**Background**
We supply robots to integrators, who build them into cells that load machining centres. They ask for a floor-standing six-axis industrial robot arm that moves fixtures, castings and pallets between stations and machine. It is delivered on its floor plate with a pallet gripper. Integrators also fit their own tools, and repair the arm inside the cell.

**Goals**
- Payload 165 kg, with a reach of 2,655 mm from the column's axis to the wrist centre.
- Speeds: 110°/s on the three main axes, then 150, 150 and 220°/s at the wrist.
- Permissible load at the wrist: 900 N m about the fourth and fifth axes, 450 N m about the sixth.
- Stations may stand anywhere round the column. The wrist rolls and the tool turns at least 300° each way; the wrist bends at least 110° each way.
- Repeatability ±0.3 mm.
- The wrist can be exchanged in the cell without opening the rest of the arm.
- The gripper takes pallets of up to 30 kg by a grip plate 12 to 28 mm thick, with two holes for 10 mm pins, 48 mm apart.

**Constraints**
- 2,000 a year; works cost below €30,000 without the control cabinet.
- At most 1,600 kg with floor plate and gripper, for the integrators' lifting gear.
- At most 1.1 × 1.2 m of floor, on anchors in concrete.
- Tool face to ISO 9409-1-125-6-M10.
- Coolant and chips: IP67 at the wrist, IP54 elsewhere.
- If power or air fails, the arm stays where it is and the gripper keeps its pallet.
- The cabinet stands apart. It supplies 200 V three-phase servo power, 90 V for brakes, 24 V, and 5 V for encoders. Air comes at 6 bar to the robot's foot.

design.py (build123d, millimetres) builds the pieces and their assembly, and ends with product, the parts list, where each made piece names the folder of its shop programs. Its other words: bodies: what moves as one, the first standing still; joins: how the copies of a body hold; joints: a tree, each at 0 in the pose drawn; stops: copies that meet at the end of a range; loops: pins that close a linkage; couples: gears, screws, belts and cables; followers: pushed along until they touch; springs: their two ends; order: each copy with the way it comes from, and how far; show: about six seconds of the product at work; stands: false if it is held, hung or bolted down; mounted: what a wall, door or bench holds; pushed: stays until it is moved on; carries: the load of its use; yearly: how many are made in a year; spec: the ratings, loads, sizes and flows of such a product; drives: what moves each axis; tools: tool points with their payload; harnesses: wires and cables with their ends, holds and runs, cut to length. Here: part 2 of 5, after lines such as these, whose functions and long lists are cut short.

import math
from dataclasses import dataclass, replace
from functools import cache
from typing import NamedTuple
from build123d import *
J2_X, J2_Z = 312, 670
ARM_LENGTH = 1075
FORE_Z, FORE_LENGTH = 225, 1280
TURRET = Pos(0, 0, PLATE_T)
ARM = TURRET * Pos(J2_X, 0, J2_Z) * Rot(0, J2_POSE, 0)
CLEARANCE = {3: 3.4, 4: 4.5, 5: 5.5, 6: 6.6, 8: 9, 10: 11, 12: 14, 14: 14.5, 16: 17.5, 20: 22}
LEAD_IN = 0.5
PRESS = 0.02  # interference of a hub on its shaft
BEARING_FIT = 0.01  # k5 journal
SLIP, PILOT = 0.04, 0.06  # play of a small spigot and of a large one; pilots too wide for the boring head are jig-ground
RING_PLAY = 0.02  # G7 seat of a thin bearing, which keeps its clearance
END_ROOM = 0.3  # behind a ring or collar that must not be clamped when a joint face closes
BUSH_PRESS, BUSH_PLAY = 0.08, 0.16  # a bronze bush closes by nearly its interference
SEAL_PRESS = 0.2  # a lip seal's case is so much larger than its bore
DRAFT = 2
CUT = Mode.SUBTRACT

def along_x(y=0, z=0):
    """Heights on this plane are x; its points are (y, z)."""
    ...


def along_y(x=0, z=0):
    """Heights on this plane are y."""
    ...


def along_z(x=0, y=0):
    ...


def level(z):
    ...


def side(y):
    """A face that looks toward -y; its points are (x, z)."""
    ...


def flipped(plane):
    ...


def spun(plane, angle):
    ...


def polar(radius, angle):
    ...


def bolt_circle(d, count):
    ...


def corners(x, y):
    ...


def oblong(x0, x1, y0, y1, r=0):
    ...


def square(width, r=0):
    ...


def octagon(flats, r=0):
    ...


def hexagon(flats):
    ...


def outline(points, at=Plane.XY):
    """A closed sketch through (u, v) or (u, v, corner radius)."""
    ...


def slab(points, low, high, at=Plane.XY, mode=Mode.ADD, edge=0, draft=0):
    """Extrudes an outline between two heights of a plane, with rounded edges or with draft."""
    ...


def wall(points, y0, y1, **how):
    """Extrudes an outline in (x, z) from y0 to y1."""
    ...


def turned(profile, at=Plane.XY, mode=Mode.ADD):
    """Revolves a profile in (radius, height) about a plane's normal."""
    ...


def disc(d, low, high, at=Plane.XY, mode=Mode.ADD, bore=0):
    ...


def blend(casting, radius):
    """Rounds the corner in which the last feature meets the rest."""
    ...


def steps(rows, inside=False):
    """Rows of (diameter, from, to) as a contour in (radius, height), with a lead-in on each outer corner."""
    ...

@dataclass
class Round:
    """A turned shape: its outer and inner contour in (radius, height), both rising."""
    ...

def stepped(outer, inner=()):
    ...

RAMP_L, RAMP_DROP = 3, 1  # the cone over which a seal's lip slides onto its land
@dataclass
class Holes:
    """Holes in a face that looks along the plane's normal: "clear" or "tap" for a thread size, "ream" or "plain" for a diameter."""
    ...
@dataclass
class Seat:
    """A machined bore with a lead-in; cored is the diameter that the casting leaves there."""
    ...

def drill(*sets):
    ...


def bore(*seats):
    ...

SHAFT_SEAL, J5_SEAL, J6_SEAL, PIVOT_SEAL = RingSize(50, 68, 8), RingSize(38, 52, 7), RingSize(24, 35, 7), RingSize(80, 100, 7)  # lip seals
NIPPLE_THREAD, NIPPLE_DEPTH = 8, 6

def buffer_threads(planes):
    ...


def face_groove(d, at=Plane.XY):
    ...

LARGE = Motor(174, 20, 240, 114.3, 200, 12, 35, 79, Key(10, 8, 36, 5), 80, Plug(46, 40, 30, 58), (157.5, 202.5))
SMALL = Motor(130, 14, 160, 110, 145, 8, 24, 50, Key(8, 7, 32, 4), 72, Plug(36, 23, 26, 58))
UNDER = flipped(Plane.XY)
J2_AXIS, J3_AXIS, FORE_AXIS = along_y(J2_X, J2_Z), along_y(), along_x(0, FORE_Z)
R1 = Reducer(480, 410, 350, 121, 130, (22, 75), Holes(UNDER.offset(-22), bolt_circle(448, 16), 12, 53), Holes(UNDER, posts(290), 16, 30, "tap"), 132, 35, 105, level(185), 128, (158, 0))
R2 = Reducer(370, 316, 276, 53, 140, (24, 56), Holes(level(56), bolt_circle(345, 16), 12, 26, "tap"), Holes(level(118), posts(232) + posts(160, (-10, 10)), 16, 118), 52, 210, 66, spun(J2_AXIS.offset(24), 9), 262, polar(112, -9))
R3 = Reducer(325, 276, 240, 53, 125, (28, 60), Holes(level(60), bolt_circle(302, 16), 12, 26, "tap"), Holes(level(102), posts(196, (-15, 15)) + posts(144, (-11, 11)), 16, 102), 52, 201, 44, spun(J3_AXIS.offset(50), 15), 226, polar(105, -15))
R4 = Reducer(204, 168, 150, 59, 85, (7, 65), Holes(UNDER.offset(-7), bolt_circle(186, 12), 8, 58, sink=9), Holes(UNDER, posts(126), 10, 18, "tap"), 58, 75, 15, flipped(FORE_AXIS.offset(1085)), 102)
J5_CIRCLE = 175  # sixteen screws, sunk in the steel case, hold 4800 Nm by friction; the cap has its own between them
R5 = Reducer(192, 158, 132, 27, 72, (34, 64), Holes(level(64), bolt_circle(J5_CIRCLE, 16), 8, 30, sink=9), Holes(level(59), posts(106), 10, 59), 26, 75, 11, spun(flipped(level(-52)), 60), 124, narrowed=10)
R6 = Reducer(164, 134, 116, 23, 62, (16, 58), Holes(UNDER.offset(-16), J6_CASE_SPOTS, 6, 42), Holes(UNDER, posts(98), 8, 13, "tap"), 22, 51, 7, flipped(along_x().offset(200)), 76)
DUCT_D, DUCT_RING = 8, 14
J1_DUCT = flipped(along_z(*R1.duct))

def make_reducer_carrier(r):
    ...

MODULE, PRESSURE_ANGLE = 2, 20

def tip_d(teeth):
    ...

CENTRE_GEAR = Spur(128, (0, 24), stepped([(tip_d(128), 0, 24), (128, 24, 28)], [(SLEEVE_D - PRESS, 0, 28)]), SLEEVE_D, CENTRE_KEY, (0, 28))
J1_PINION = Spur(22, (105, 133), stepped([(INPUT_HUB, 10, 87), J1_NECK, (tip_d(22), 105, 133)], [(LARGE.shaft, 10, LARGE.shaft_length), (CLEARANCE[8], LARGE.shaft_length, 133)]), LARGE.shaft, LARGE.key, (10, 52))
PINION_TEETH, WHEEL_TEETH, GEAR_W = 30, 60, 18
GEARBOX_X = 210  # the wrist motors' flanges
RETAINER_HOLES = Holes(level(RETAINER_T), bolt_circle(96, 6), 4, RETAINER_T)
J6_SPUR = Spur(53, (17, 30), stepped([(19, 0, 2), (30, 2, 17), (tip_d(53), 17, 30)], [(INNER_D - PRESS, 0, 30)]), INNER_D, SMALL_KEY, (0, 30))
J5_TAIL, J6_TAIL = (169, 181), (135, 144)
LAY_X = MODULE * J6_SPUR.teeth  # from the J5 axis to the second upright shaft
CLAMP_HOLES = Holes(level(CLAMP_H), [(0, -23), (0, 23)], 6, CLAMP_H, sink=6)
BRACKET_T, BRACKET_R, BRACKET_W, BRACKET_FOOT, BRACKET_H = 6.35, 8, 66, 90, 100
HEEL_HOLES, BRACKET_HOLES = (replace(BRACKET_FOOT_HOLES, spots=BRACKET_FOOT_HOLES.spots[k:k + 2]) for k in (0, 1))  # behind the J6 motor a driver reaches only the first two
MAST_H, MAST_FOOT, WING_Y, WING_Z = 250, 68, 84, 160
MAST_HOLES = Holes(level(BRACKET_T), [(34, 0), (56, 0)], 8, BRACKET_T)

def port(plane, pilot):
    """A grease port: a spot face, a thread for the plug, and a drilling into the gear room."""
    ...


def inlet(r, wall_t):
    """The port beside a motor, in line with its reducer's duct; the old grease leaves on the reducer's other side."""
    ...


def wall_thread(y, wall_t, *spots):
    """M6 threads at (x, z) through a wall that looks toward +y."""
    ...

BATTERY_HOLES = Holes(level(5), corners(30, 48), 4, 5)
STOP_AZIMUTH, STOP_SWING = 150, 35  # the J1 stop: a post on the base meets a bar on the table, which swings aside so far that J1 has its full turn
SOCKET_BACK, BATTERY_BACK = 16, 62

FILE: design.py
def make_battery_box():
    with BuildPart() as box:
        slab(oblong(-42, 42, -54, 54, 5), 0, 5)
        slab(oblong(-37.5, 37.5, -39.5, 39.5, 6), -BATTERY_BACK, 16, edge=3)
        drill(BATTERY_HOLES)
    return box.part


PIPE_D, PIPE_BORE, PIPE_TOP = 100, 88.9, 198.5
LINER_SEAT, LINER_SEAT_Z = 90, PIPE_TOP - 40
CABLE_PIPE = stepped([(164, -8, 0), (R1.bore - PILOT, 0, 8), (PIPE_D, 8, PIPE_TOP)], [(PIPE_BORE, -8, LINER_SEAT_Z), (LINER_SEAT, LINER_SEAT_Z + 2, PIPE_TOP)])
LINER_BORE = 76.2
PIPE_LINER = Round(steps([(PIPE_BORE - 0.3, -12, LINER_SEAT_Z + 2), (LINER_SEAT + BUSH_PRESS, LINER_SEAT_Z + 5, PIPE_TOP), (PIPE_D - 2, PIPE_TOP, PIPE_TOP + 5)]),  # pressed in, and flared at both mouths
                   [(LINER_BORE / 2 + flare, z) for flare, z in ((4, -12), (1.5, -9), (0, -3), (0, PIPE_TOP - 4), (1.5, PIPE_TOP + 2), (4, PIPE_TOP + 5))])
PIPE_HOLES = Holes(UNDER.offset(8), bolt_circle(144, 4), 6, 8)


def make_j1_carrier():
    with BuildPart() as carrier:
        add(make_reducer_carrier(R1))
        face_groove(DUCT_RING, J1_DUCT)
        drill(PIPE_HOLES.tapped(14))
    return carrier.part


def make_lip_seal(shaft, outside, width):
    with BuildPart() as seal:
        r, rim = shaft / 2, (outside + SEAL_PRESS) / 2
        turned([(r, 2), (r + 2, 2), (r + 3, width - 2), (rim - 2, width - 2), (rim - 2, 0), (rim, 0), (rim, width), (r + 1, width), (r, 4)])
    return seal.part


# ---------------------------------------------------------------- swing table
# Table and turret are two castings, so that a cutter reaches the J1 motor's seat
TABLE_R, TABLE_Z, DECK_Z, DECK_TOP, TURRET_Z = 290, 260, 356, 386, 408
RIM_Z = 277
J1_MOTOR = spun(along_z(0, -MODULE * (CENTRE_GEAR.teeth + J1_PINION.teeth) / 2).offset(453), 180)
SEAT_T = 14
PAD_Y = -297
TOE_X = 376  # the front of the turret's foot
TOE_BOLTS = (316, 354)  # two rows, far from the foot's rear bolts, so that friction holds the torque of J1
DECK = [(-178, -288, 8), (180, -288, 8), (315, -135, 40), (TOE_X + 10, -62, 20), (TOE_X + 10, 88, 20), (150, 215, 30), (70, 278, 30), (-20, 282, 60), (-215, 197, 60), (-283, 62, 60), (-283, -62, 12), (-200, -70, 20)]
REAR_FOOT = [(-272, -52, 12), (-172, -52, 12), (-172, 190, 12), (-215, 170, 30), (-272, 60, 60)]
FRONT_FOOT = oblong(120, TOE_X, -58, 78, 12)
MAST = along_z(46, -12).offset(DECK_TOP + 3)
MAST_PAD = oblong(20, MAST_FOOT - 2, -34, 34, 6)
TABLE_CLAMP = spun(along_z(35, 238).offset(DECK_TOP + 3), 60)
TURRET_HOLES = Holes(level(TURRET_Z + 30), [(-245, 5), (-198, 5), (-245, 60), (-198, 75), (-198, 140), *((x, 55) for x in (138, 170, 202, *TOE_BOLTS))], 16, 30, sink=2)
PEDESTAL_HOLES = Holes(flipped(level(DECK_Z)), [(x, y) for x in TOE_BOLTS for y in (35, 0)], 16, TURRET_Z - DECK_Z, sink=2)  # they hold the bowl against leaning sideways
TABLE_DOWELS = Holes(level(TURRET_Z), [(-222, 108), (262, 20)], 12, 16, "ream")
# A dowel locates the turret and a diamond pin clocks it: its lands stand across the line between the two, so their distance may be 0.14 out
TURRET_PIN_L = 30
DOWEL_LINE = TABLE_DOWELS.mouths[1].position - TABLE_DOWELS.mouths[0].position
ROUND_PIN, DIAMOND_PIN = (Plane(mouth.position, DOWEL_LINE, (0, 0, 1)).offset(-TABLE_DOWELS.depth) for mouth in TABLE_DOWELS.mouths)
HUB_SEAT = Seat(flipped(level(350)), 150 + RING_PLAY, 16 + END_ROOM, 112)  # it slides over the centre gear's bearing
TABLE_SEATS_BELOW = [Seat(flipped(level(TABLE_Z)), R1.body_d, 36, R1.body_d - 8), HUB_SEAT, Seat(HUB_SEAT.plane.offset(-HUB_SEAT.depth), 138, 3 - END_ROOM, 112)]
TABLE_SEATS_ABOVE = [Seat(level(DECK_TOP + 3), 120, 14, 112), Seat(J1_MOTOR, LARGE.spigot, 10, 80)]
TABLE_PORTS = [port(along_z(-160, -82).offset(DECK_TOP), 30), port(along_z(-132, -122).offset(DECK_TOP), 30), port(flipped(along_y(0, 408).offset(-226)), 40)]
FORK_THREADS = Holes(side(PAD_Y), [(way * x, 378) for way in (-1, 1) for x in (110, 136, 162)], 12, 20, "tap")
RIM_THREADS = Holes(flipped(level(TABLE_Z + 3)), bolt_circle(540, 24)[:11] + bolt_circle(540, 24)[15:], 8, RIM_Z - TABLE_Z - 3, "tap", through=True)  # for limit dogs
DECK_BLANK = Holes(level(DECK_TOP), [(-160, -110), (96, -176)], 6, 14, "tap")
STOP_PIVOT = Plane((*polar(255, STOP_AZIMUTH), 328), (0, 0, -1), (*polar(1, STOP_AZIMUTH), 0))
STOP_W, STOP_T, SHOULDER_D, SHOULDER_L = 44, 19.05, 20, 20
STOP_OUTLINE = [(-STOP_W / 2, -STOP_W / 2, 20), (131, -STOP_W / 2, 10), (131, STOP_W / 2, 10), (-STOP_W / 2, STOP_W / 2, 20)]
STOP_EYE, STOP_THREAD = Holes(level(STOP_T), [(0, 0)], SHOULDER_D + 0.3, STOP_T, "plain"), Holes(STOP_PIVOT, [(0, 0)], 16, 26, "tap")
TABLE_THREADS = [R1.case_holes.tapped(22).on(R1.plane), TURRET_HOLES.tapped(26), LARGE.holes.tapped(SEAT_T, through=True).on(J1_MOTOR), MAST_HOLES.tapped(14).on(MAST), CLAMP_HOLES.tapped(12).on(TABLE_CLAMP), FORK_THREADS, RIM_THREADS,
                 DECK_BLANK, STOP_THREAD, *TABLE_PORTS]


def pad(points, height, stock, at):
    """A drafted pad whose top, the plane, is machined."""
    slab(points, -height, stock, at, draft=DRAFT)


def table_casting(stock=0):
    with BuildPart() as table:
        low, hub, cored = TABLE_Z - stock, 350 - stock, TABLE_SEATS_ABOVE[0].cored / 2
        slab(DECK, DECK_Z, DECK_TOP, draft=DRAFT)
        fillet(table.edges().group_by(Axis.Z)[-1], 5)
        turned([(0, low), (243, low), (243, TABLE_Z + 3), (TABLE_R, TABLE_Z + 3, 3), (TABLE_R, RIM_Z, 5), (248, RIM_Z, 8), (242, DECK_TOP - 12, 10), (0, DECK_TOP - 12)])
        for y in (-57, 10):
            slab(oblong(-279, -220, y, y + 20, 8), RIM_Z - 4, DECK_Z + 4)  # ribs under the turret's rear foot
        slab(oblong(-70, 70, -286, -225, 12), DECK_Z - 18, DECK_Z + 8, edge=4)  # apron for the zero mark
        slab(oblong(22, 60, -82, 82, 6), -36, 18, STOP_PIVOT, edge=3)  # cheeks of the J1 stop
        notch = [(u, u * math.tan(math.radians(STOP_SWING)) + STOP_W / 2 / math.cos(math.radians(STOP_SWING))) for u in (10, 80)]
        slab([*((u, -v) for u, v in notch), *notch[::-1]], -4, 50, STOP_PIVOT, CUT)
        disc(40, -16, stock, STOP_PIVOT)
        slab([(180, -192, 5), (194, -196, 5), (226, -50), (212, -46)], DECK_TOP - 8, TURRET_Z - 4, draft=DRAFT)  # rib from the pedestal
        turned([(0, -6), (16, -6, 6), (26, 0), (0, 0)], along_z(242, -128).offset(DECK_TOP), CUT)  # dimple
        disc(148, DECK_Z, DECK_TOP + 3)
        for x in (-180, 96):
            slab(oblong(x, x + 84, PAD_Y, -235, 4), DECK_Z + 2, 398, edge=2)  # fork-lift pads
        for foot in (REAR_FOOT, FRONT_FOOT):
            pad(foot, 40, stock, level(TURRET_Z))
        pad(MAST_PAD, 8, stock, MAST)
        pad(oblong(-17, 17, -34, 34, 6), 20, stock, TABLE_CLAMP)
        turned([(0, -75), (80, -75), (80, -68), (68, -66, 8), (68, -SEAT_T - 2, 8), (80, -SEAT_T + 1), (0, -SEAT_T + 1)], J1_MOTOR)
        slab(square(LARGE.flange + 2, 12), -SEAT_T, stock, J1_MOTOR)
        disc(32, -20, 0, TABLE_PORTS[2].plane)
        blend(table, 5)
        turned([(0, low - 1), (R1.body_d / 2 - 4, low - 1), (194, 366, 14), (92, 366, 6), (88, hub), (cored, hub), (cored, 400), (0, 400)], mode=CUT)  # gear room
        disc(TABLE_SEATS_ABOVE[1].cored, -100, 10, J1_MOTOR, CUT)
    return table.part


def make_table():
    with BuildPart() as table:
        add(table_casting())
        bore(*TABLE_SEATS_BELOW, *TABLE_SEATS_ABOVE)
        drill(PEDESTAL_HOLES, TABLE_DOWELS, *TABLE_THREADS)
    return table.part


def make_shoulder_screw():
    with BuildPart() as screw:  # ISO 7379
        turned(stepped([(STOP_THREAD.size, -22, 0), (SHOULDER_D, 0, SHOULDER_L), (30, SHOULDER_L, SHOULDER_L + 14)]).profile)
        slab(hexagon(10), SHOULDER_L + 5, SHOULDER_L + 14, mode=CUT)
    return screw.part


# ---------------------------------------------------------------- turret
TRUNNION_X, BALANCER_Y, CHEEK_GAP, CHEEK_T = -312, 135, 160, 38
WALL_Y = (-55, BALANCER_Y - CHEEK_GAP)
BOWL_RIM, BOWL_FLOOR, BOWL_BACK, BOWL_R = -110, -13, 30, 243
J2_MOTOR = spun(flipped(J2_AXIS.offset(-15)), -90)
TRUNNIONS = [flipped(along_y(TRUNNION_X, J2_Z).offset(BALANCER_Y - CHEEK_GAP - CHEEK_T)), along_y(TRUNNION_X, J2_Z).offset(BALANCER_Y + CHEEK_GAP + CHEEK_T)]
TRUNNION_D = 35
TRUNNION_PIN = stepped([(30 - BUSH_PLAY, -CHEEK_T - 22, -CHEEK_T - 2.5), (TRUNNION_D - SLIP / 2, -CHEEK_T - 2.5, 0), (92, 0, 10)])
TRUNNION_HOLES = Holes(level(10), bolt_circle(66, 2), 6, 10, sink=6.5)
TRUNNION_NIPPLE = Holes(level(10), [(0, 0)], NIPPLE_THREAD, 8, "tap", pilot=63)
TRUNNION_DUCT = Holes(along_y(0, -CHEEK_T - 13).offset(15), [(0, 0)], 3, 14, "plain")  # to the groove of the bush, on the unloaded side
TRUNNION_SEATS = [Seat(plane, TRUNNION_D, CHEEK_T + 1) for plane in TRUNNIONS]
J2_SEAT, J2_MOTOR_SEAT = Seat(J2_AXIS.offset(BOWL_BACK), R2.carrier_d, 6, 70), Seat(J2_MOTOR, LARGE.spigot, 10, 70)
WALL_THREADS = Holes(side(WALL_Y[0] - 6), [(-273, 762), (-220, 762), (-146, 748), (-258, 530), (-190, 450)], 12, 36, "tap", through=True)
DRAIN_HOLES = Holes(flipped(J2_AXIS.offset(-45)), [polar(183, -15), polar(183, -50)], 12, 60, "plain")
WALL_BLANKS = Holes(WALL_THREADS.plane, [(-296, 548), (-188, 498)], 8, 14, "tap")
EYEBOLT_THREAD = Holes(along_z(42, sum(WALL_Y) / 2).offset(848), [(0, 0)], 16, 28, "tap")
J2_INLET = inlet(R2, R2.plane.origin.Y - BOWL_FLOOR)
STOP_R, BUFFER_Y, J2_BUFFER_D, J2_BUFFER_H = 280, 13, 50, 30
BUFFERS = [Plane(J2_AXIS.location * Rot(0, 0, angle - 90) * Pos(STOP_R, 0, BUFFER_Y) * Rot(way * 90, 0, 0)) for angle, way in ((-66, -1), (133.5, 1))]
BUFFER_THREADS = buffer_threads(BUFFERS)
# While the balancer is out, the lock bolt reaches from a boss on the bowl into the arm's front stop lug; in work a sleeve under its head keeps it back
LOCK_R, LOCK_AZIMUTH, LOCK_LEAN, LOCK_BACK, LOCK_FRONT, LOCK_SLEEVE_L = 278, 40, -17, -56, -18, 35
LOCK_BOSS = spun(J2_AXIS, LOCK_AZIMUTH + LOCK_LEAN - 90)
LOCK_THREAD = Holes(flipped(LOCK_BOSS.offset(LOCK_BACK)), [(LOCK_R, 0)], 20, LOCK_FRONT - LOCK_BACK, "tap", sink=2, through=True)
LOCK_HOLE = Holes(side(BUFFER_Y - J2_BUFFER_D / 2), [polar(LOCK_R, 90 - LOCK_AZIMUTH)], 21, 36, "plain")  # in the lower arm
LOCK_SLEEVE = stepped([(30, 0, LOCK_SLEEVE_L)], [(22, 0, LOCK_SLEEVE_L)])
TURRET_THREADS = [R2.carrier_holes.tapped(26).on(R2.plane), LARGE.holes.tapped(20).on(J2_MOTOR), *(TRUNNION_HOLES.tapped(14).on(p) for p in TRUNNIONS), PEDESTAL_HOLES.tapped(24), WALL_THREADS, WALL_BLANKS, EYEBOLT_THREAD, *BUFFER_THREADS, J2_INLET, LOCK_THREAD]


def turret_toe(low):
    """The pedestal's front: it runs out into bowl and foot with wide radii, and crosses the bowl's groove as two ribs."""
    back, top, root = BOWL_BACK - 2, 548, 12
    with BuildPart() as toe:
        wall([(258, low), (258, top), (372, top), (396, 470, root), (430, 470), (TOE_X, 426, 30), (TOE_X, low)], WALL_Y[0] + 10, back + root + 1)
        slab(oblong(back, 100, TURRET_Z + 30, J2_Z, root), 200, 460, along_x(), CUT)
        wall([(287, 444, 20), (287, 560), (334, 560), (354, 444, 20)], -60, 60, mode=CUT)
    return toe.part


def turret_casting(stock=0):
    with BuildPart() as turret:
        near, far = WALL_Y
        low = TURRET_Z - 20
        wall([(-286, low), (-297, 535, 60), (-345, 615, 60), (-366, 672, 50), (-338, 726, 40), (-298, 792, 12), (-140, 795, 200), (-45, 800, 160), (25, 842, 40), (90, 848, 150), (150, 868, 100), (250, 880), (440, 500), (TOE_X + 2, 436, 40), (TOE_X + 2, low),
              (112, low), (98, 560, 200), (72, 705, 60), (15, 742, 50), (-84, 742, 14), (-90, 668, 20), (-152, 628, 50), (-170, 500, 150), (-160, low)], near, far, edge=7)
        wall([(-284, low), (-290, 525, 20), (-178, 778, 12), (-92, 772, 10), (-96, 672, 20), (-158, 632, 50), (-176, 500, 150), (-166, low)], near - 6, near + 10, edge=4)  # raised panel
        wall(oblong(-292, -200, 744, 780, 12), near - 6, near + 10, edge=3)  # accessory pad
        turned([(0, -28), (14, -28), (13, 0, 2), (0, 0)], Plane(WALL_BLANKS.mouths[0]))
        wall([(-284, low), (-292, 540, 60), (-372, 650, 45), (-348, 722, 45), (-278, 722, 45), (-168, 470, 40), (-168, low)], BALANCER_Y + CHEEK_GAP, BALANCER_Y + CHEEK_GAP + 30, edge=6)  # far cheek
        slab(oblong(-282, -170, near + 10, BALANCER_Y + CHEEK_GAP + 20), low, TURRET_Z + 30)
        wall(oblong(-283, -263, low, 490, 6), near + 10, BALANCER_Y + CHEEK_GAP + 20)  # rib between the cheeks
        slab([(154, TURRET_Z + 26), (BALANCER_Y + CHEEK_GAP + 8, TURRET_Z + 26), (BALANCER_Y + CHEEK_GAP + 8, TURRET_Z + 48), (176, TURRET_Z + 48, 20)], -278, -174, along_x())
        slab([(118, near + 10), (TOE_X, near + 10), (TOE_X, 80, 12), (118, 80, 12)], low, TURRET_Z + 30)
        wall([(135, low), (125, 560), (320, 470), (320, low)], near + 10, 24, edge=6)  # pedestal under the bowl
        wall([(165, 444, 6), (160, 476, 6), (225, 444, 4)], far, 30, mode=CUT)
        turned([(0, BOWL_RIM), (216, BOWL_RIM, 5), (BOWL_R, 5, 30), (BOWL_R, BOWL_BACK - 4, 5), (0, BOWL_BACK - 4)], J2_AXIS)
        slab(oblong(BOWL_R - 24, BOWL_R + 3, -22, 22, 3), -22, BOWL_BACK - 8, spun(J2_AXIS, -116), edge=2)  # pad for the J2 zero mark
        slab(oblong(BOWL_R - 30, LOCK_R + 26, -26, 26, 12), LOCK_BACK, LOCK_FRONT, LOCK_BOSS, edge=3)  # boss of the lock bolt
        turned([(154, BOWL_BACK), (158, 10, 6), (184, 8, 8), (200, -16, 8), (218, -16, 8), (225, BOWL_BACK)], J2_AXIS, CUT)
        add(turret_toe(low))
        turned([(0, BOWL_RIM - 1), (206, BOWL_RIM - 1), (201, BOWL_RIM + 4), (194, -42, 10), (172, -36, 8), (166, BOWL_FLOOR, 10), (0, BOWL_FLOOR)], J2_AXIS, CUT)
        disc(300, 10, BOWL_BACK + stock, J2_AXIS)
        pad(square(LARGE.flange + 6, 14), 8, stock, J2_MOTOR)
        turned([(0, -50), (12, -50), (18, -36), (18, 0, 2), (0, 0)], EYEBOLT_THREAD.plane)
        disc(J2_SEAT.cored, -30, 40, J2_AXIS, CUT)
        for plane in TRUNNIONS:
            disc(94, -20, stock, plane)
            blend(turret, 5)
        for plane in BUFFERS:
            slab(oblong(-52, 29, -27, 27, 8), -50, 0, plane, edge=2)  # J2 stops
            blend(turret, 5)
        wall(oblong(-360, -330, 680, 738, 5), near + 2, far - 2, edge=3)  # lug over the trunnion
        slab(square(1000), low - 1, TURRET_Z - stock, mode=CUT)
    return turret.part


def make_turret():
    with BuildPart() as turret:
        add(turret_casting())
        bore(J2_SEAT, J2_MOTOR_SEAT, *TRUNNION_SEATS)
        drill(TURRET_HOLES, DRAIN_HOLES, TABLE_DOWELS.opposite(16), *TURRET_THREADS)
    return turret.part


# ---------------------------------------------------------------- lower arm: J2 is the origin, J3 lies above it
ARM_WALL, ARM_PARTING, HUB_Y, ARM_DATUM = 14, 178, 215, 234
ARM_ROWS = [  # z, rear, front, near face, far face, radius of the near rear edge
    (60, -186, 184, 44, 208, 30),
    (130, -170, 176, 44, 209, 40),
    (210, -142, 171, 45, 212, 56),
    (300, -112, 169, 48, 220, 66),
    (390, -97, 168, 62, 226, 60),
    (480, -91, 167, 79, 229, 44),
    (570, -89, 165, 93, 230, 32),
    (650, -88, 163, 103, 230, 26),
    (720, -87, 164, 118, 229, 24),
    (790, -88, 168, 138, 226, 22),
    (870, -101, 172, 142, 216, 22),
    (940, -130, 174, 142, 211, 22),
    (1010, -160, 174, 142, 210, 22),
]
ARM_J2, ARM_J3 = along_y(), along_y(0, ARM_LENGTH)
HUB_RIM, J3_RIM_R = 36, 167.9
J2_FACE, J3_FACE = R2.plane.origin.Y + R2.flange[1], R3.plane.origin.Y + R3.flange[1]
CRANK = (-220, 12)  # the balancer's pin
CLEVIS_Y, CLEVIS_GAP, ROD_PIN_D = (88, 184), 24, 25
ROD_PIN_PLANE = along_y(*CRANK).offset(CLEVIS_Y[1])
ROD_PIN = stepped([(ROD_PIN_D - SLIP / 2, CLEVIS_Y[0] - CLEVIS_Y[1] + 14, 0), (52, 0, 6)])
ROD_PIN_HOLES = Holes(level(6), bolt_circle(39, 2), 5, 6)
ROD_PIN_BORE = Holes(ROD_PIN_PLANE, [(0, 0)], ROD_PIN_D, CLEVIS_Y[1] - CLEVIS_Y[0], "ream")
CABLE_WINDOWS = [along_y(38, z) for z in (440, 700)]  # on the far side
WINDOW = oblong(-32, 32, -70, 70, 30)
ARM_CLAMPS = [Plane((38, ARM_DATUM, z), (0, 0, 1), (0, 1, 0)) for z in (270, 850)]
ARM_FEET = [along_y(way * x, z).offset(ARM_DATUM) for x, z in ((105, -65), (95, ARM_LENGTH + 55)) for way in (-1, 1)]  # it lies on them while both seats are cut
ARM_FOOT_D = 34
SCOOP, SCOOP_R = (-185, -294, 392), 400  # the hollow in the near rear edge, over the hub
J2_ARM_HOLES = R2.case_holes.passing(90, sink=HUB_Y - J2_FACE - 90).on(ARM_J2.offset(R2.plane.origin.Y))
J3_ARM_HOLES = R3.case_holes.passing(90, sink=HUB_Y - J3_FACE - 90).on(ARM_J3.offset(R3.plane.origin.Y))
ARM_SEATS = [Seat(flipped(ARM_J2.offset(J2_FACE)), R2.body_d, 14, R2.body_d - 8), Seat(flipped(ARM_J3.offset(J3_FACE)), R3.body_d, 14, R3.body_d - 8)]
ARM_PORTS = [replace(port(axis.offset(HUB_Y), 30), spots=[(0, 0), (90, 0)], through=True) for axis in (ARM_J2, ARM_J3)]
ARM_PAD_THREADS = [Holes(side(HUB_RIM), [(92, 306), (140, 284)], 10, 12, "tap"), Holes(side(HUB_RIM), [(90, 266), (116, 254)], 6, 12, "tap"),
                   Holes(side(126), [(16, 852), (46, 857)], 6, 12, "tap"), Holes(side(132), [(38, 798), (92, 811)], 10, 12, "tap")]
J3_STOP_R, J3_BUFFER_Y, J3_BUFFER_D, J3_BUFFER_H = 196, 92, 40, 15
J3_CONTACTS = (-113, -88)  # the directions from J3 in which the faces of its rear and front buffer lie
J3_BUFFERS = [Plane(Pos(0, J3_BUFFER_Y, ARM_LENGTH) * Rot(0, -angle, 0) * Pos(J3_STOP_R, 0, 0) * Rot(turn, 0, 0)).offset(-J3_BUFFER_H) for angle, turn in zip(J3_CONTACTS, (180, 0))]
ARM_THREADS = [ROD_PIN_HOLES.tapped(12).on(ROD_PIN_PLANE), *(CLAMP_HOLES.tapped(12).on(p) for p in ARM_CLAMPS), *ARM_PORTS, *ARM_PAD_THREADS, *buffer_threads(J3_BUFFERS)]


def arm_section(row, inset):
    z, rear, front, near, far, edge = row
    rear, front, near, far = rear + inset, front - inset, near + inset, far - inset
    a, b = 0.05 * (ARM_PARTING - near), 0.05 * (far - ARM_PARTING)
    small = 18 - inset / 2
    return outline([(rear, ARM_PARTING), (rear + a, near, edge - inset), (front - a, near, small - 4), (front, ARM_PARTING), (front - b, far, small), (rear + b, far, small)], level(z))


def arm_beam(inset):
    loft([arm_section(row, inset) for row in ARM_ROWS])
    with Locations(SCOOP):
        Sphere(SCOOP_R + inset, mode=CUT)


def j3_stop_block():
    lengths = (32, 92)  # the rear face ends short of the path of the J6 motor's cap
    rear, front = ([(plane.location * Pos(u, 0)).position for u in (-23, length)] for plane, length in zip(J3_BUFFERS, lengths))
    near, foot = J3_BUFFER_Y - J3_BUFFER_D / 2 - 2, 836
    with BuildPart() as block:
        wall([(p.X, p.Z) for p in (*rear, *front[::-1])], near, 160)
        slab([(near, foot), (160, foot - 26), (160, 700), (near, 700)], -150, 50, along_x(), CUT)
        fillet(block.edges(), 3)
    return block.part


def arm_skin(stock=0):
    with BuildPart() as skin:
        arm_beam(0)
        turned([(0, HUB_RIM), (203, HUB_RIM, 5), (207, ARM_PARTING), (204, HUB_Y, 16), (0, HUB_Y)], ARM_J2)
        turned([(0, J3_FACE - stock), (J3_RIM_R, J3_FACE - stock), (168, J3_FACE + 4), (184, J3_FACE + 6, 8), (188, ARM_PARTING), (185, HUB_Y, 16), (0, HUB_Y)], ARM_J3)
        x, z = CRANK
        wall([(-120, 165), (x - 44, z + 26, 40), (x - 44, z - 34, 40), (-130, -120)], CLEVIS_Y[0], ARM_PARTING, draft=DRAFT)  # clevis
        turned([(0, -8), (32, -8), (31, 3), (0, 3)], ROD_PIN_PLANE)
        for lug in ([(4, 250, 5), (63, 244, 6), (73, 312, 5), (0, 318, 5)], [(124, 222, 5), (194, 160, 5), (240, 200, 5), (163, 264, 5)]):
            wall(lug, BUFFER_Y - J2_BUFFER_D / 2, 72, draft=DRAFT)  # J2 stop lugs
        wall([(150, 120), (240, 200, 5), (163, 264, 5), (120, 230)], 60, 78)
        wall([(60, 230, 6), (130, 200, 6), (162, 290, 10), (74, 328, 10)], HUB_RIM, 60, draft=DRAFT)  # pad for the zero mark
        wall([(10, 818, 5), (98, 840, 5), (88, 900), (-4, 900)], 126, 150, draft=DRAFT)  # pads for a limit switch and an added stop
        blend(skin, 2.5)
        wall([(24, 778, 8), (112, 799, 8), (100, 850), (14, 830)], 132, 146, draft=DRAFT)
        turned([(0, 120), (17, 120, 6), (19, ARM_PARTING), (0, ARM_PARTING)], along_y(-168, ARM_LENGTH + 80))  # ear for the J3 zero mark
        blend(skin, 10)
        for plane in ARM_CLAMPS:
            pad(oblong(-18, 18, -35, 35, 6), 22, stock, plane)
            blend(skin, 10)
        for plane in ARM_FEET:
            turned([(0, -22), (ARM_FOOT_D / 2 + 1, -22), (ARM_FOOT_D / 2, 0), (ARM_FOOT_D / 2 - 0.1, stock), (0, stock)], plane)
            blend(skin, 5)
        add(j3_stop_block())
    return skin.part


def hub_room(axis, r, face, stock):
    """The room for a reducer, with a land that is bored to its body."""
    land, free = r.body_d / 2 - 4, r.body_d / 2 + 3
    with BuildPart() as room:
        turned([(0, face - 60), (r.flange_d / 2 + 4, face - 60), (r.flange_d / 2 + 4, face - stock), (land, face - stock), (land, face + 12), (free, face + 12),
                (free, face + r.at(0.82) - r.flange[1] + 4), (free - 14, HUB_Y - 18, 12), (0, HUB_Y - 18)], axis)
    return room.part


def arm_rooms(stock=0):
    """The beam's hollow, the two reducers' rooms and the gap of the clevis."""
    with BuildPart() as beam:
        arm_beam(ARM_WALL)
        disc(2 * 200, 0, 300, ARM_J2, CUT)
        disc(2 * 176, 0, 300, ARM_J3, CUT)
        wall(oblong(-250, 250, 0, 150), 0, 300, mode=CUT)
        for window in CABLE_WINDOWS:
            slab(WINDOW, 200, 260, window)
    with BuildPart() as gap:
        wall(oblong(-300, -183, -130, 150), BALANCER_Y - 23, BALANCER_Y + 23)
        for y in (BALANCER_Y - 23, BALANCER_Y + CLEVIS_GAP / 2):
            disc(44, y, y + 23 - CLEVIS_GAP / 2, along_y(*CRANK), CUT)
    return [beam.part, hub_room(ARM_J2, R2, J2_FACE, stock), hub_room(ARM_J3, R3, J3_FACE, stock), gap.part]


ROD_PIN_RELIEF = Seat(ROD_PIN_PLANE.offset(34), 56, 34)


def make_lower_arm():
    with BuildPart() as arm:
        add(arm_skin())
        for room in arm_rooms():
            add(room, mode=CUT)
        bore(*ARM_SEATS, ROD_PIN_RELIEF)
        drill(J2_ARM_HOLES, J3_ARM_HOLES, ROD_PIN_BORE, LOCK_HOLE, *ARM_THREADS)
    return arm.part


# ---------------------------------------------------------------- balancer: the trunnions are the origin, the rod leaves along +z, +x is down
@dataclass
class Coil:
    """A compression spring between piston and end plate."""

    outside: float
    wire: float
    coils: float  # active
    free: float
    seat: float  # depth of its seat on the piston
    land: float = 0  # height of its seat on the end plate

    @property
    def fitted(self):
        return SPRING_LENGTH + self.seat - self.land

    @property
    def pilot(self):
        return self.outside - 2 * self.wire - 2


PIVOT = (TURRET * Pos(TRUNNION_X, BALANCER_Y, J2_Z)).position

EYE = (ARM * Pos(CRANK[0], BALANCER_Y, CRANK[1])).position
EYE_Z = (EYE - PIVOT).length
BALANCER = Plane(PIVOT, Vector(0, 1, 0).cross(EYE - PIVOT), EYE - PIVOT).location
SHELL_R, SHELL_WALL, SHELL_REAR, SHELL_FRONT, SHELL_FLATS, END_PLATE_T = 143, 11, -210, 255, 298, 25
ROD_D, ROD_LENGTH, ROD_END_L, PISTON_T = 38.1, 534, 56, 22
ROD_Z = EYE_Z - ROD_END_L - ROD_LENGTH + PISTON_T  # the piston's spring face
SPRING_LENGTH = SHELL_FRONT - ROD_Z
ROD_BALL, ROD_BALL_W = 35.5, 20
SPRING_LAND = 3  # the core spring's seat stands so high on the end plate, and centres the inner spring
# Three nested springs of 65 N/mm together: 7.3 kN with the arm upright and 21.5 kN at full stretch
SPRINGS = {"Outer spring": Coil(252, 22, 6.25, 532, 12), "Inner spring": Coil(202, 18, 7.75, 536, 6), "Core spring": Coil(160, 14, 9.75, 560, 0, SPRING_LAND)}
OUTER_SPRING, INNER_SPRING, CORE_SPRING = SPRINGS.values()
END_PLATE_HOLES = Holes(level(END_PLATE_T), bolt_circle(290, 8), 10, END_PLATE_T, sink=13)
# The end plate's top edge has a bevel, and a ledge for two bolts: the lower arm passes here while it squeezes the rear buffer
BEVEL_ANGLE, LEDGE_X, LEDGE_Z = 22, -123, END_PLATE_T - END_PLATE_HOLES.sink
COVER_T, REAR_COVER_D = 4.76, 170
BREATHER = Holes(level(COVER_T), [(0, 0)], 5, COVER_T, "plain")
REAR_COVER = flipped(level(SHELL_REAR))
REAR_COVER_HOLES = Holes(level(COVER_T), bolt_circle(146, 4), 6, COVER_T)
JACK_THREADS = Holes(REAR_COVER, bolt_circle(146, 2), 12, 18, "tap", through=True)  # under the cover: with the arm upright, two screws in them take the preload off the rod pin
SHELL_SEAT = Seat(level(SHELL_FRONT), 268, 8, 2 * (SHELL_R - SHELL_WALL))
BOSS_SEATS = [Seat(plane.offset(CHEEK_GAP - 3), 38, 20) for plane in (flipped(along_y()), along_y())]
SHELL_THREADS = [END_PLATE_HOLES.tapped(22).on(level(SHELL_FRONT)), REAR_COVER_HOLES.tapped(10).on(REAR_COVER), JACK_THREADS]
TRUNNION_BUSH = stepped([(38 + BUSH_PRESS, -20, 0)], [(30, -20, 0)])
GUIDE_SEAT = Seat(level(END_PLATE_T), 52, END_PLATE_T + 41, 44)
BUSH_HEAD, WIPER_D, WIPER_W = 22, 47.6, 6.35
ROD_BUSH = stepped([(GUIDE_SEAT.d + BUSH_PRESS, -65, 0), (66, 0, BUSH_HEAD)], [(ROD_D + BUSH_PLAY, -65, BUSH_HEAD - WIPER_W), (WIPER_D, BUSH_HEAD - WIPER_W, BUSH_HEAD)])
TRUNNION_GROOVE, ROD_GROOVE = (32, -12.5, -7.5), (41, 5.5, 10.5)  # for grease: diameter, from, to
ROD_NIPPLE = Holes(flipped(along_x(0, 8)).offset(33), [(0, 0)], NIPPLE_THREAD, 8, "tap", pilot=16)
PISTON = stepped([(240, -PISTON_T, -16), (OUTER_SPRING.outside, -16, -OUTER_SPRING.seat), (OUTER_SPRING.pilot, -OUTER_SPRING.seat, -INNER_SPRING.seat), (INNER_SPRING.pilot, -INNER_SPRING.seat, 0), (CORE_SPRING.pilot, 0, 10)],
                 [(CLEARANCE[20], -PISTON_T, 0), (ROD_D + SLIP, 0, 10)])
PISTON_HOLE = Holes(UNDER.offset(PISTON_T), [(0, 0)], 20, PISTON_T)
ROD_THREADS = [PISTON_HOLE.tapped(40), Holes(level(ROD_LENGTH - PISTON_T), [(0, 0)], 24, 44, "tap")]


def shell_casting(stock=0):
    with BuildPart() as shell:
        inside = SHELL_R - SHELL_WALL
        turned([(0, SHELL_REAR - stock), (90, SHELL_REAR - stock), (90, SHELL_REAR + 4), (SHELL_R, SHELL_REAR + 8, 28), (SHELL_R, SHELL_FRONT), (0, SHELL_FRONT)])
        slab(octagon(SHELL_FLATS, 22), SHELL_FRONT - 48, SHELL_FRONT + 20, edge=6)
        blend(shell, 10)
        slab(square(400), SHELL_FRONT + stock, SHELL_FRONT + 30, mode=CUT)
        for seat in BOSS_SEATS:
            turned([(0, -30), (46, -30), (36, 0), (35.9, stock), (0, stock)], seat.plane)
            blend(shell, 10)
        for y in (-62, 62):
            turned([(0, 110), (20, 110), (17, 161, 8), (0, 161)], along_x(y, -70))  # feet to set it down on
            blend(shell, 10)
        turned([(0, SHELL_REAR - 10), (55, SHELL_REAR - 10), (55, SHELL_REAR + 18), (inside, SHELL_REAR + 18, 16), (inside, SHELL_FRONT + 10), (0, SHELL_FRONT + 10)], mode=CUT)
    return shell.part


def make_balancer_shell():
    with BuildPart() as shell:
        add(shell_casting())
        bore(SHELL_SEAT, *BOSS_SEATS)
        drill(*SHELL_THREADS)
    return shell.part


END_PLATE_BACK = [(GUIDE_SEAT.cored / 2, -40), (38, -40), (40, -10), (CORE_SPRING.pilot / 2 - 1, -10), (CORE_SPRING.pilot / 2, -6), (CORE_SPRING.pilot / 2, -SPRING_LAND),
                  (INNER_SPRING.pilot / 2, -SPRING_LAND), (INNER_SPRING.pilot / 2, 0), (128, 0), (128, -6), (SHELL_SEAT.d / 2 - 0.1, -6), (SHELL_SEAT.d / 2 - 0.1, 0)]


def end_plate_flange(thickness):
    slab(octagon(SHELL_FLATS, 22), 0, thickness, draft=DRAFT)
    split(bisect_by=Plane(Pos(-SHELL_FLATS / 2, 0, 1) * Rot(0, 90 + BEVEL_ANGLE, 0)))


def make_end_plate():
    with BuildPart() as plate:
        end_plate_flange(END_PLATE_T)
        slab(oblong(-SHELL_FLATS / 2, LEDGE_X, -100, 100), LEDGE_Z, END_PLATE_T, mode=CUT)
        turned([*END_PLATE_BACK, (130, 5), (GUIDE_SEAT.cored / 2, 5)])
        bore(GUIDE_SEAT)
        drill(END_PLATE_HOLES)
    return plate.part


def make_rear_cover():
    with BuildPart() as cover:
        disc(REAR_COVER_D, 0, COVER_T)
        drill(REAR_COVER_HOLES, BREATHER)
    return cover.part


def make_balancer_rod():
    with BuildPart() as rod:
        disc(ROD_D, 0, ROD_LENGTH - PISTON_T)
        drill(*ROD_THREADS)
    return rod.part


def make_rod_end():
    with BuildPart() as end:  # ISO 12240-4, 25 mm
        disc(64, -8.5, 8.5, along_y())
        turned([(0, -94), (12, -94), (12, -41), (8, -26), (0, -26)])
        slab(hexagon(36), -ROD_END_L, 12 - ROD_END_L)  # lock nut
        Sphere(ROD_BALL / 2 + SLIP, rotation=(90, 0, 0), mode=CUT)
    return end.part


def make_rod_end_ball():
    with BuildPart() as ball:
        Sphere(ROD_BALL / 2, rotation=(90, 0, 0))
        disc(2 * ROD_BALL, -ROD_BALL_W / 2, ROD_BALL_W / 2, along_y(), Mode.INTERSECT, bore=ROD_PIN_D)
    return ball.part


def make_spring(coil):
    with BuildPart() as spring:
        disc(coil.outside, 0, coil.fitted, bore=coil.outside - 2 * coil.wire)
    return spring.part


# ---------------------------------------------------------------- elbow housing and forearm: J3 is the origin
J3_MOTOR = spun(flipped(J3_AXIS.offset(15)), 180)
GEAR_CENTRES = MODULE * (PINION_TEETH + WHEEL_TEETH) / 2
MOTOR_ANGLE = {4: 228, 5: 132, 6: 37}  # round the forearm's axis, from +y
MOTOR_AXES = {axis: Plane(FORE_AXIS.location * Pos(*polar(GEAR_CENTRES, angle), GEARBOX_X)) for axis, angle in MOTOR_ANGLE.items()}
WRIST_MOTORS = {axis: spun(flipped(MOTOR_AXES[axis]), turn) for axis, turn in ((4, 180), (5, 180), (6, -90))}
J3_RANGE, OVERRUN = (-72, 160), 2  # the lugs meet the buffers so far beyond the range
UPPER_LUG, LOWER_LUG = J3_CONTACTS[0] - J3_RANGE[1] - OVERRUN, J3_CONTACTS[1] - J3_RANGE[0] + OVERRUN
FORE_X, FORE_END, FORE_SPIGOT, FORE_FLANGE_T = 350, 1020, 140, 18
CHIN_Y, CHIN_X, J3_HUB_Y = -120, 300, 48
CHIN_INSIDE = CHIN_Y + 15
FORE_HOLES = Holes(FORE_AXIS.offset(FORE_X + FORE_FLANGE_T), bolt_circle(194, 10), 12, FORE_FLANGE_T)
WASHER_FACE_D = 168  # the flange's back is machined from here outward
REAR_BRACKET = along_z(-64, 33).offset(190)
SIDE_BRACKET = Plane((272, 150, 280), (0, 0, -1), (0, 1, 0))
J3_SEAT, J3_MOTOR_SEAT = Seat(J3_AXIS.offset(55), R3.carrier_d, 5, 70), Seat(J3_MOTOR, LARGE.spigot, 10, 70)
WRIST_MOTOR_SEATS = [Seat(plane, SMALL.spigot, 10, 74) for plane in WRIST_MOTORS.values()]
GEARBOX_SEATS = [Seat(FORE_AXIS.offset(FORE_X), FORE_SPIGOT, 8, 130), Seat(FORE_AXIS.offset(238), 37 + RING_PLAY, 7.3)]
RELIEF_FLOOR, RELIEF_D = FORE_AXIS.offset(229.5), 32  # it clears the bearing's inner ring, and ends short of the motors' threads
ELBOW_PORTS = [port(flipped(along_y(x, z).offset(-138)), 42) for x, z in ((250, 296), (256, 160))]
CHIN_THREADS = [Holes(side(CHIN_Y - 3), spots, size, 12, "tap") for size, spots in ((8, [(230, 52), (284, 52), (230, -62), (284, -62)]), (10, [(208, -26)]), (5, [(204, -62)]))]
PLATE_THREAD = Holes(side(-130), [(GEARBOX_X + 14, 342)], 6, 10, "tap")
J3_INLET = inlet(R3, 31)
TOOL_OUTLET, CHIN_WALL = Holes(along_x(-70, 34).offset(CHIN_X + 2.4), [(0, 0)], 20, 20, "plain"), 16.2
ELBOW_THREADS = [R3.carrier_holes.tapped(21).on(R3.plane), LARGE.holes.tapped(18).on(J3_MOTOR), *(SMALL.holes.tapped(14).on(p) for p in WRIST_MOTORS.values()), FORE_HOLES.tapped(23),
                 HEEL_HOLES.tapped(14).on(REAR_BRACKET), BRACKET_HOLES.tapped(14).on(SIDE_BRACKET), *CHIN_THREADS, PLATE_THREAD, *ELBOW_PORTS, J3_INLET]


def stop_lug(azimuth, points):
    """The outline (radius, across) of a lug whose face is a radius of J3."""
    return [(*polar(math.hypot(u, v), azimuth + math.degrees(math.atan2(v, u))), r) for u, v, r in points]


def web_doubler():
    with BuildPart() as doubler:  # on the far side, between the stop lugs
        wall([(0, 0), (226, -50, 20), (226, 186, 10), (18, 186, 10)], 40, 66, edge=4)
        rim = R3.body_d / 2 + 8
        turned([(0, J3_HUB_Y), (rim, J3_HUB_Y, 12), (rim, 70), (0, 70)], J3_AXIS, CUT)
    return doubler.part


def chin_rib():
    """The lower rib: it runs out into the chin's side wall with a wide radius."""
    start, knee, top = (-70, 19), (160, CHIN_Y + 2), -104
    with BuildPart() as rib:
        slab([(start[0], 30), start, (*knee, 30), (180, knee[1], 20), (210, CHIN_INSIDE + 1), (210, 30)], -120, -60)
        wall([(-80, top), (176, top, 30), (176, -50), (-80, -50)], CHIN_Y, 40, mode=CUT)
        fillet(rib.edges().filter_by(Axis(start, Vector(knee) - Vector(start))), 4)
        slab(oblong(-80, 220, CHIN_INSIDE, 40), top, -50, mode=CUT)
    return rib.part


def elbow_casting(stock=0):
    with BuildPart() as elbow:
        turned([(0, 19), (146, 19, 8), (150, J3_HUB_Y, 4), (132, J3_HUB_Y), (132, 55 + stock), (0, 55 + stock)], J3_AXIS)
        wall([(-120, 80), (-68, 140, 20), (-68, 190, 6), (230, 190), (CHIN_X - 10, 120), (CHIN_X - 10, -112, 30), (20, -146)], 20, 46, edge=4)  # web
        pad(square(LARGE.flange + 6, 14), 6, stock, J3_MOTOR)
        blend(elbow, 2.5)
        wall([(168, -122, 16), (CHIN_X, -116, 30), (CHIN_X + 4, 170), (216, 170), (216, 80, 16), (172, 70, 16)], CHIN_Y, 47, edge=12)  # chin
        wall([(150, -106), (CHIN_X - 15, -101, 16), (CHIN_X - 13, 82, 10), (232, 82, 10), (226, 60, 10), (150, 52)], CHIN_INSIDE, 22, mode=CUT)
        add(chin_rib())  # ribs from the hub to the chin, against side loads
        slab([(88, 30), (88, 19), (100, 19, 20), (176, -40), (190, -40), (190, 30)], 52, 68)
        for x, z in ((208, 52), (192, -62)):
            wall(oblong(x, 296, z - 15, z + 15, 10), CHIN_Y - 3, CHIN_Y + 12, edge=2)  # accessory pads
            blend(elbow, 10)
        slab([(-130, 88, 14), (20, 88, 14), (142, 200, 20), (142, 350, 16), (10, 364, 30), (-130, 364, 14)], GEARBOX_X + 4, GEARBOX_X + 24, along_x(), edge=4)  # motor plate
        blend(elbow, 2.5)
        turned([(0, 220), (143, 220), (143, 300, 30), (134, 328, 16), (113, 334, 4), (112, FORE_X + stock), (0, FORE_X + stock)], FORE_AXIS)
        slab(oblong(262, 300, -45, 45, 8), 340, 376, edge=3)  # accessory pad
        blend(elbow, 10)
        for plane in WRIST_MOTORS.values():
            slab(square(SMALL.flange, 14), -6, stock, plane)
        pad(oblong(-2, BRACKET_FOOT + 2, -26, 26, 8), 24, stock, SIDE_BRACKET)
        blend(elbow, 10)
        for hole in ELBOW_PORTS:
            turned([(0, -34), (20, -34), (15, 0, 2), (0, 0)], hole.plane)
            blend(elbow, 5)
        wall(oblong(217, 246, 258, 284, 4), -140, -122, edge=2)  # pad under the upper port
        add(web_doubler())
        wall(stop_lug(LOWER_LUG, [(170, 0, 4), (222, 0, 4), (222, 40, 8), (166, 40, 8)]), 40, J3_FACE - 4, edge=3)  # J3 stop lugs
        wall(stop_lug(UPPER_LUG, [(150, -80, 8), (194, -80, 8), (206, -20, 6), (206, 0, 4), (170, 0, 4)]), 24, J3_FACE - 4, edge=3)
        slab(oblong(0, BRACKET_FOOT + 3, -BRACKET_W / 2, BRACKET_W / 2 + 3), 0, 30, REAR_BRACKET, CUT)
        turned([(0, 238 + stock), (27, 238 + stock), (28, 232), (127, 232, 4), (127, 314, 4), (GEARBOX_SEATS[0].cored / 2, 320), (GEARBOX_SEATS[0].cored / 2, 360), (0, 360)], FORE_AXIS, CUT)  # gear room
        for seat in WRIST_MOTOR_SEATS:
            disc(seat.cored, -30, 10, seat.plane, CUT)
        disc(J3_SEAT.cored, 0, 70, J3_AXIS, CUT)
    return elbow.part


def make_elbow_housing():
    with BuildPart() as elbow:
        add(elbow_casting())
        bore(J3_SEAT, J3_MOTOR_SEAT, *WRIST_MOTOR_SEATS, *GEARBOX_SEATS)
        disc(RELIEF_D, 0, GEARBOX_SEATS[1].depth, RELIEF_FLOOR, CUT)
        drill(TOOL_OUTLET, *ELBOW_THREADS)
    return elbow.part


SHELF = along_z(632).offset(316)
SHELF_T = 19.05
SHELF_OUTLINE = [(-182, -76, 4), (182, -76, 4), (182, 76, 4), (-112, 76, 4), (-182, 10, 4)]
SHELF_POSTS = (-125, 125)
SHELF_HOLES = Holes(level(SHELF_T), corners(SHELF_POSTS[1], 22), 8, SHELF_T, sink=9)
FORE_REAR = flipped(FORE_AXIS.offset(FORE_X - 6))
FORE_FACE, FORE_SEAL = flipped(FORE_AXIS.offset(FORE_X)), 152
SEAL_WAY = 58  # cored, behind both seals of the J4 shaft
FORE_SEATS = [Seat(FORE_REAR, 85 - PRESS, 26, SEAL_WAY), Seat(FORE_AXIS.offset(FORE_END), R4.body_d, 8, 160)]
FORE_WALL = (938, 954)  # with a lip seal on the J4 shaft it closes the J4 reducer's grease room
WALL_SEAT = Seat(FORE_AXIS.offset(FORE_WALL[1]), SHAFT_SEAL.outside, SHAFT_SEAL.width, SEAL_WAY)
REAR_RELIEF = Seat(FORE_REAR.offset(-FORE_SEATS[0].depth), 74, 3, SEAL_WAY)
REAR_SEAT = replace(WALL_SEAT, plane=REAR_RELIEF.plane.offset(-REAR_RELIEF.depth))  # its seal closes the elbow's gear room
FORE_PORTS = [port(plane.offset(102), 32) for plane in (flipped(along_y(972, FORE_Z)), along_y(972, FORE_Z))]
FORE_THREADS = [R4.case_holes.tapped(20).on(R4.plane), SHELF_HOLES.tapped(18).on(SHELF), RETAINER_HOLES.tapped(13).on(FORE_REAR), *FORE_PORTS]
FORE_ROOM = [(38, 366, 3), (SEAL_WAY / 2, 368), (SEAL_WAY / 2, 386, 2), (59, 392, 16), (59, 700), (65, FORE_WALL[0], 8), *((SEAL_WAY / 2, x) for x in FORE_WALL), (80, FORE_WALL[1], 10)]


def forearm_skin(stock=0):
    with BuildPart() as skin:
        spigot = (FORE_SPIGOT - PILOT) / 2 + stock
        turned([(0, FORE_X - 6 - stock), (spigot, FORE_X - 6 - stock), (spigot, FORE_X - stock), (110, FORE_X - stock), (110, FORE_X + FORE_FLANGE_T + 2), (82, FORE_X + FORE_FLANGE_T + 2, 4), (79, 392, 20), (71, 420, 60),
                (71, 700), (76, 905, 40), (84, 925, 30), (99, 960, 50), (100, 992, 3), (106, 996, 3), (106, FORE_END + stock), (0, FORE_END + stock)], FORE_AXIS)
        for x in SHELF_POSTS:
            pad(oblong(x - 20, x + 20, -38, 38, 10), 42, stock, SHELF)
            blend(skin, 10)
        for hole in FORE_PORTS:
            turned([(0, -20), (22, -20), (15, 0), (0, 0)], hole.plane)
    return skin.part


def forearm_room():
    with BuildPart() as room:
        start, end = FORE_X - 20, FORE_END + 20
        turned([(0, start), (FORE_ROOM[0][0], start), *FORE_ROOM, (FORE_ROOM[-1][0], end), (0, end)], FORE_AXIS)
    return room.part


def make_forearm():
    with BuildPart() as forearm:
        add(forearm_skin())
        add(forearm_room(), mode=CUT)
        bore(*FORE_SEATS, WALL_SEAT, REAR_RELIEF, REAR_SEAT)
        disc(230, 0, 6, FORE_HOLES.plane, CUT, bore=WASHER_FACE_D)
        face_groove(FORE_SEAL, FORE_FACE)
        drill(FORE_HOLES, *FORE_THREADS)
    return forearm.part


# ---------------------------------------------------------------- wrist: its centre is the origin, J5 is z
NECK_X = R4.plane.origin.X - FORE_LENGTH
NECK = flipped(along_x().offset(NECK_X))
BODY_TOP, BODY_BOTTOM = 56, R5.plane.origin.Z
CARTRIDGE_D = 55
CARTRIDGE_SEAT = CARTRIDGE_D + BEARING_FIT - PRESS
SEAT_END = 99  # from here to its collar the J5 cartridge is pressed into the neck
NECK_HOLES = R4.carrier_holes.passing(16, sink=3).on(NECK)
NECK_SEATS = [Seat(NECK.offset(4), R4.carrier_d, 4, 72), Seat(NECK, 88, 16, 72), Seat(NECK.offset(-16), 78, 82, 72)]
BODY_SEAT = Seat(level(BODY_TOP), CARTRIDGE_SEAT, 28, 47)
CARRIER_SEAT = Seat(flipped(level(BODY_BOTTOM - 4)), R5.carrier_d, 4, 82)  # it centres the J5 reducer, in line with the pivot's seat
BODY_PORT = wall_thread(50, 9, (0, 10))  # for grease
J5_CARTRIDGE = stepped([(76, 42, SEAT_END), (NECK_SEATS[2].d + PRESS, SEAT_END, -NECK_X - 16), (87.5, -NECK_X - 16, -NECK_X - END_ROOM)],
                       [(68 + RING_PLAY, 42, 54), (57.15, 54, J5_TAIL[0] - 0.5), (62 + RING_PLAY, J5_TAIL[0] - 0.5, -NECK_X - END_ROOM)])
UPRIGHT_BORES = [(37 + RING_PLAY, 30, 44), (32, 44, 48), (27, 48, 66), (32 + RING_PLAY, 66, 75)]
J6_CARTRIDGE = stepped([(48, 30, 34), (CARTRIDGE_D + BEARING_FIT, 34, 72), (60, 72, 75)], UPRIGHT_BORES)
# The pivot holds the first upright shaft, and carries the fork's upper leg on a seal and a bearing of 22 kN static rating
SPACER_D, SPACER_T, JOURNAL_Z = 78, 4.5, (70, 86)
PIVOT_Z = BODY_TOP + SPACER_T  # the spacer under its flange is ground to set the mitres' mesh
J5_PIVOT = Round([*steps([(48, 30, 34), (CARTRIDGE_D + BEARING_FIT, 34, PIVOT_Z), (PIVOT_SEAL.shaft, PIVOT_Z, JOURNAL_Z[0])])[:-4], (PIVOT_SEAL.shaft / 2 - RAMP_DROP, PIVOT_Z), (PIVOT_SEAL.shaft / 2, PIVOT_Z + RAMP_L),
                  *steps([(PIVOT_SEAL.shaft, PIVOT_Z, JOURNAL_Z[0]), (75 + BEARING_FIT, *JOURNAL_Z)])[2:]], steps([*UPRIGHT_BORES, (34, 75, JOURNAL_Z[1])], inside=True))
PIVOT_HOLES = Holes(level(JOURNAL_Z[1]), bolt_circle(65, 8), 5, JOURNAL_Z[1] - PIVOT_Z)
SPACER_BORE, SPACER_HOLES = CARTRIDGE_D + 0.3, replace(PIVOT_HOLES, plane=level(SPACER_T), depth=SPACER_T)
BODY_THREADS = [R5.carrier_holes.tapped(14).on(R5.plane), PIVOT_HOLES.tapped(12, SPACER_T), BODY_PORT]


def wrist_casting(stock=0):
    with BuildPart() as body:
        turned([(0, NECK_X - 4 - stock), (86, NECK_X - 4 - stock), (86, NECK_X + 18, 5), (53, NECK_X + 18, 2), (52, NECK_X + 40), (0, NECK_X + 40)], along_x())
        loft([outline(oblong(-48, 48, -49, 49, r), along_x().offset(x)) for x, r in ((NECK_X + 10, 44), (-110, 34), (-60, 24), (0, 24))])
        rim = CARRIER_SEAT.plane.origin.Z - stock
        turned([(0, rim), (72, rim), (72, -45, 4), (66, -40, 4), (66, -31, 4), (50, -29, 5), (50, BODY_TOP + stock), (0, BODY_TOP + stock)])
        blend(body, 2.5)
        disc(NECK_SEATS[2].cored, NECK_X - 10, -SEAT_END, along_x(), CUT)
        disc(80, -SEAT_END, -20, along_x(), CUT)
        wall(oblong(-135, -100, -24, 24, 4), -60, -46, mode=CUT)  # recess
        turned([(0, rim - 1), (CARRIER_SEAT.cored / 2, rim - 1), (CARRIER_SEAT.cored / 2, 29, 6), (BODY_SEAT.cored / 2, 29), (BODY_SEAT.cored / 2, 70), (0, 70)], mode=CUT)
    return body.part


def make_wrist_body():
    with BuildPart() as body:
        add(wrist_casting())
        bore(*NECK_SEATS, BODY_SEAT, CARRIER_SEAT)
        drill(NECK_HOLES, *BODY_THREADS)
    return body.part


RING_Z, LEG_Z, LEG_FLOOR, NOSE_X = (BODY_BOTTOM - R5.flange[0], -56), (60, 108), 90, 142
LEG_HALF, COVER_SCREWS = 69, 56
LEG_OUTLINE = oblong(-LEG_HALF, LAY_X + LEG_HALF, -LEG_HALF, LEG_HALF, 22)
LAY_AXIS = along_z(LAY_X)
GEAR_COVER_HOLES = Holes(level(COVER_T), [(x, y) for x in (-COVER_SCREWS, LAY_X / 2, LAY_X + COVER_SCREWS) for y in (-COVER_SCREWS, COVER_SCREWS)], 5, COVER_T)
RING_SEAT = Seat(flipped(level(RING_Z[0])), R5.body_d, RING_Z[1] - RING_Z[0], R5.body_d - 8)
PIVOT_SEAL_SEAT = Seat(level(JOURNAL_Z[0] - 0.5), PIVOT_SEAL.outside, PIVOT_SEAL.width, 86)
LEG_SEATS = [Seat(level(LEG_FLOOR), 105 + RING_PLAY, LEG_FLOOR - PIVOT_SEAL_SEAT.plane.origin.Z, PIVOT_SEAL_SEAT.cored), PIVOT_SEAL_SEAT, Seat(LAY_AXIS.offset(LEG_FLOOR), 61, 18, 47), Seat(LAY_AXIS.offset(72), CARTRIDGE_SEAT, 44, 47)]
NOSE_SEAT = Seat(along_x().offset(NOSE_X), R6.body_d, 4, 58)
J5_CAP_PLANE = R5.plane.offset(R5.flange[1])
J5_CAP = Round([*steps([(R5.flange_d - 2, 0, 9)]), (80, 9), (78, 19), (72, 22)], [(R5.spigot / 2 + LEAD_IN, 0), (R5.spigot / 2, LEAD_IN), (R5.spigot / 2, 4), (71, 4), (70, 16), (0, 16), (0, 22)])
J5_CAP_HOLES = Holes(level(9), bolt_circle(J5_CIRCLE, 8), 6, 9)
J5_CAP_THREADS = J5_CAP_HOLES.tapped(14).on(level(R5.flange[1]))
J5_CAP_PORT = Holes(level(22), [(0, 0)], 6, 6, "tap", through=True)
LEG_ROOM = tip_d(J6_SPUR.teeth) + 5
COVER_SEAL_R, WAIST_R = LEG_ROOM / 2 + 5.5, 10
WAIST_ANGLE = math.degrees(math.acos(LAY_X / 2 / (COVER_SEAL_R + WAIST_R)))
WAIST = polar(COVER_SEAL_R + WAIST_R, WAIST_ANGLE)
TILT_PORTS = [wall_thread(LEG_HALF, LEG_HALF - LEG_ROOM / 2, (0, 97), (LAY_X, 97)), wall_thread(36, 7, (LAY_X, -15), (LAY_X, 15))]
TILT_LOCK = wall_thread(36, 36 - CARTRIDGE_D / 2, (LAY_X, 43))
TILT_THREADS = [R5.case_holes.tapped(18).on(R5.plane), R6.case_holes.tapped(15).on(R6.plane), GEAR_COVER_HOLES.tapped(10).on(level(LEG_Z[1])), *TILT_PORTS, TILT_LOCK]


def tilt_casting(stock=0):
    with BuildPart() as housing:
        low, top = RING_Z[0] - stock, LEG_Z[1] + stock
        turned([(0, low), (96, low), (96, RING_Z[1], 5), (0, RING_Z[1])])
        slab([(10, -94), (NOSE_X - 4, -70), (NOSE_X - 4, 70), (10, 94)], RING_Z[0] + 4, RING_Z[1] - 1, edge=5)
        blend(housing, 2.5)
        turned([(0, 121), (83, 121, 5), (83, NOSE_X + stock), (0, NOSE_X + stock)], along_x())
        slab([(-70, RING_Z[0] + 5, 8), (70, RING_Z[0] + 5, 8), (82, 0, 80), (62, 92), (-62, 92), (-82, 0, 80)], 122, NOSE_X - 3, along_x(), edge=4)
        turned([(0, -42), (36, -42, 14), (36, 70), (0, 70)], LAY_AXIS)  # boss of the upright shaft
        slab(oblong(-61, NOSE_X - 5, -61, 61, 44), LEG_Z[0], 95, edge=6)
        slab(LEG_OUTLINE, 85, top + 10, edge=4)
        blend(housing, 2.5)
        slab(square(400), top, top + 20, mode=CUT)
        for axis, cored in ((Plane.XY, LEG_SEATS[0].cored), (LAY_AXIS, LEG_SEATS[2].cored)):
            disc(LEG_ROOM, LEG_FLOOR, top, axis, CUT)  # gear room
            disc(cored, 0, top, axis, CUT)
        turned([(0, -32), (29, -32, 6), (29, 29), (0, 29)], LAY_AXIS, CUT)
        disc(NOSE_SEAT.cored - 1, LAY_X, NOSE_X + 10, along_x(), CUT)
        disc(RING_SEAT.cored, low, RING_Z[1], mode=CUT)
    return housing.part
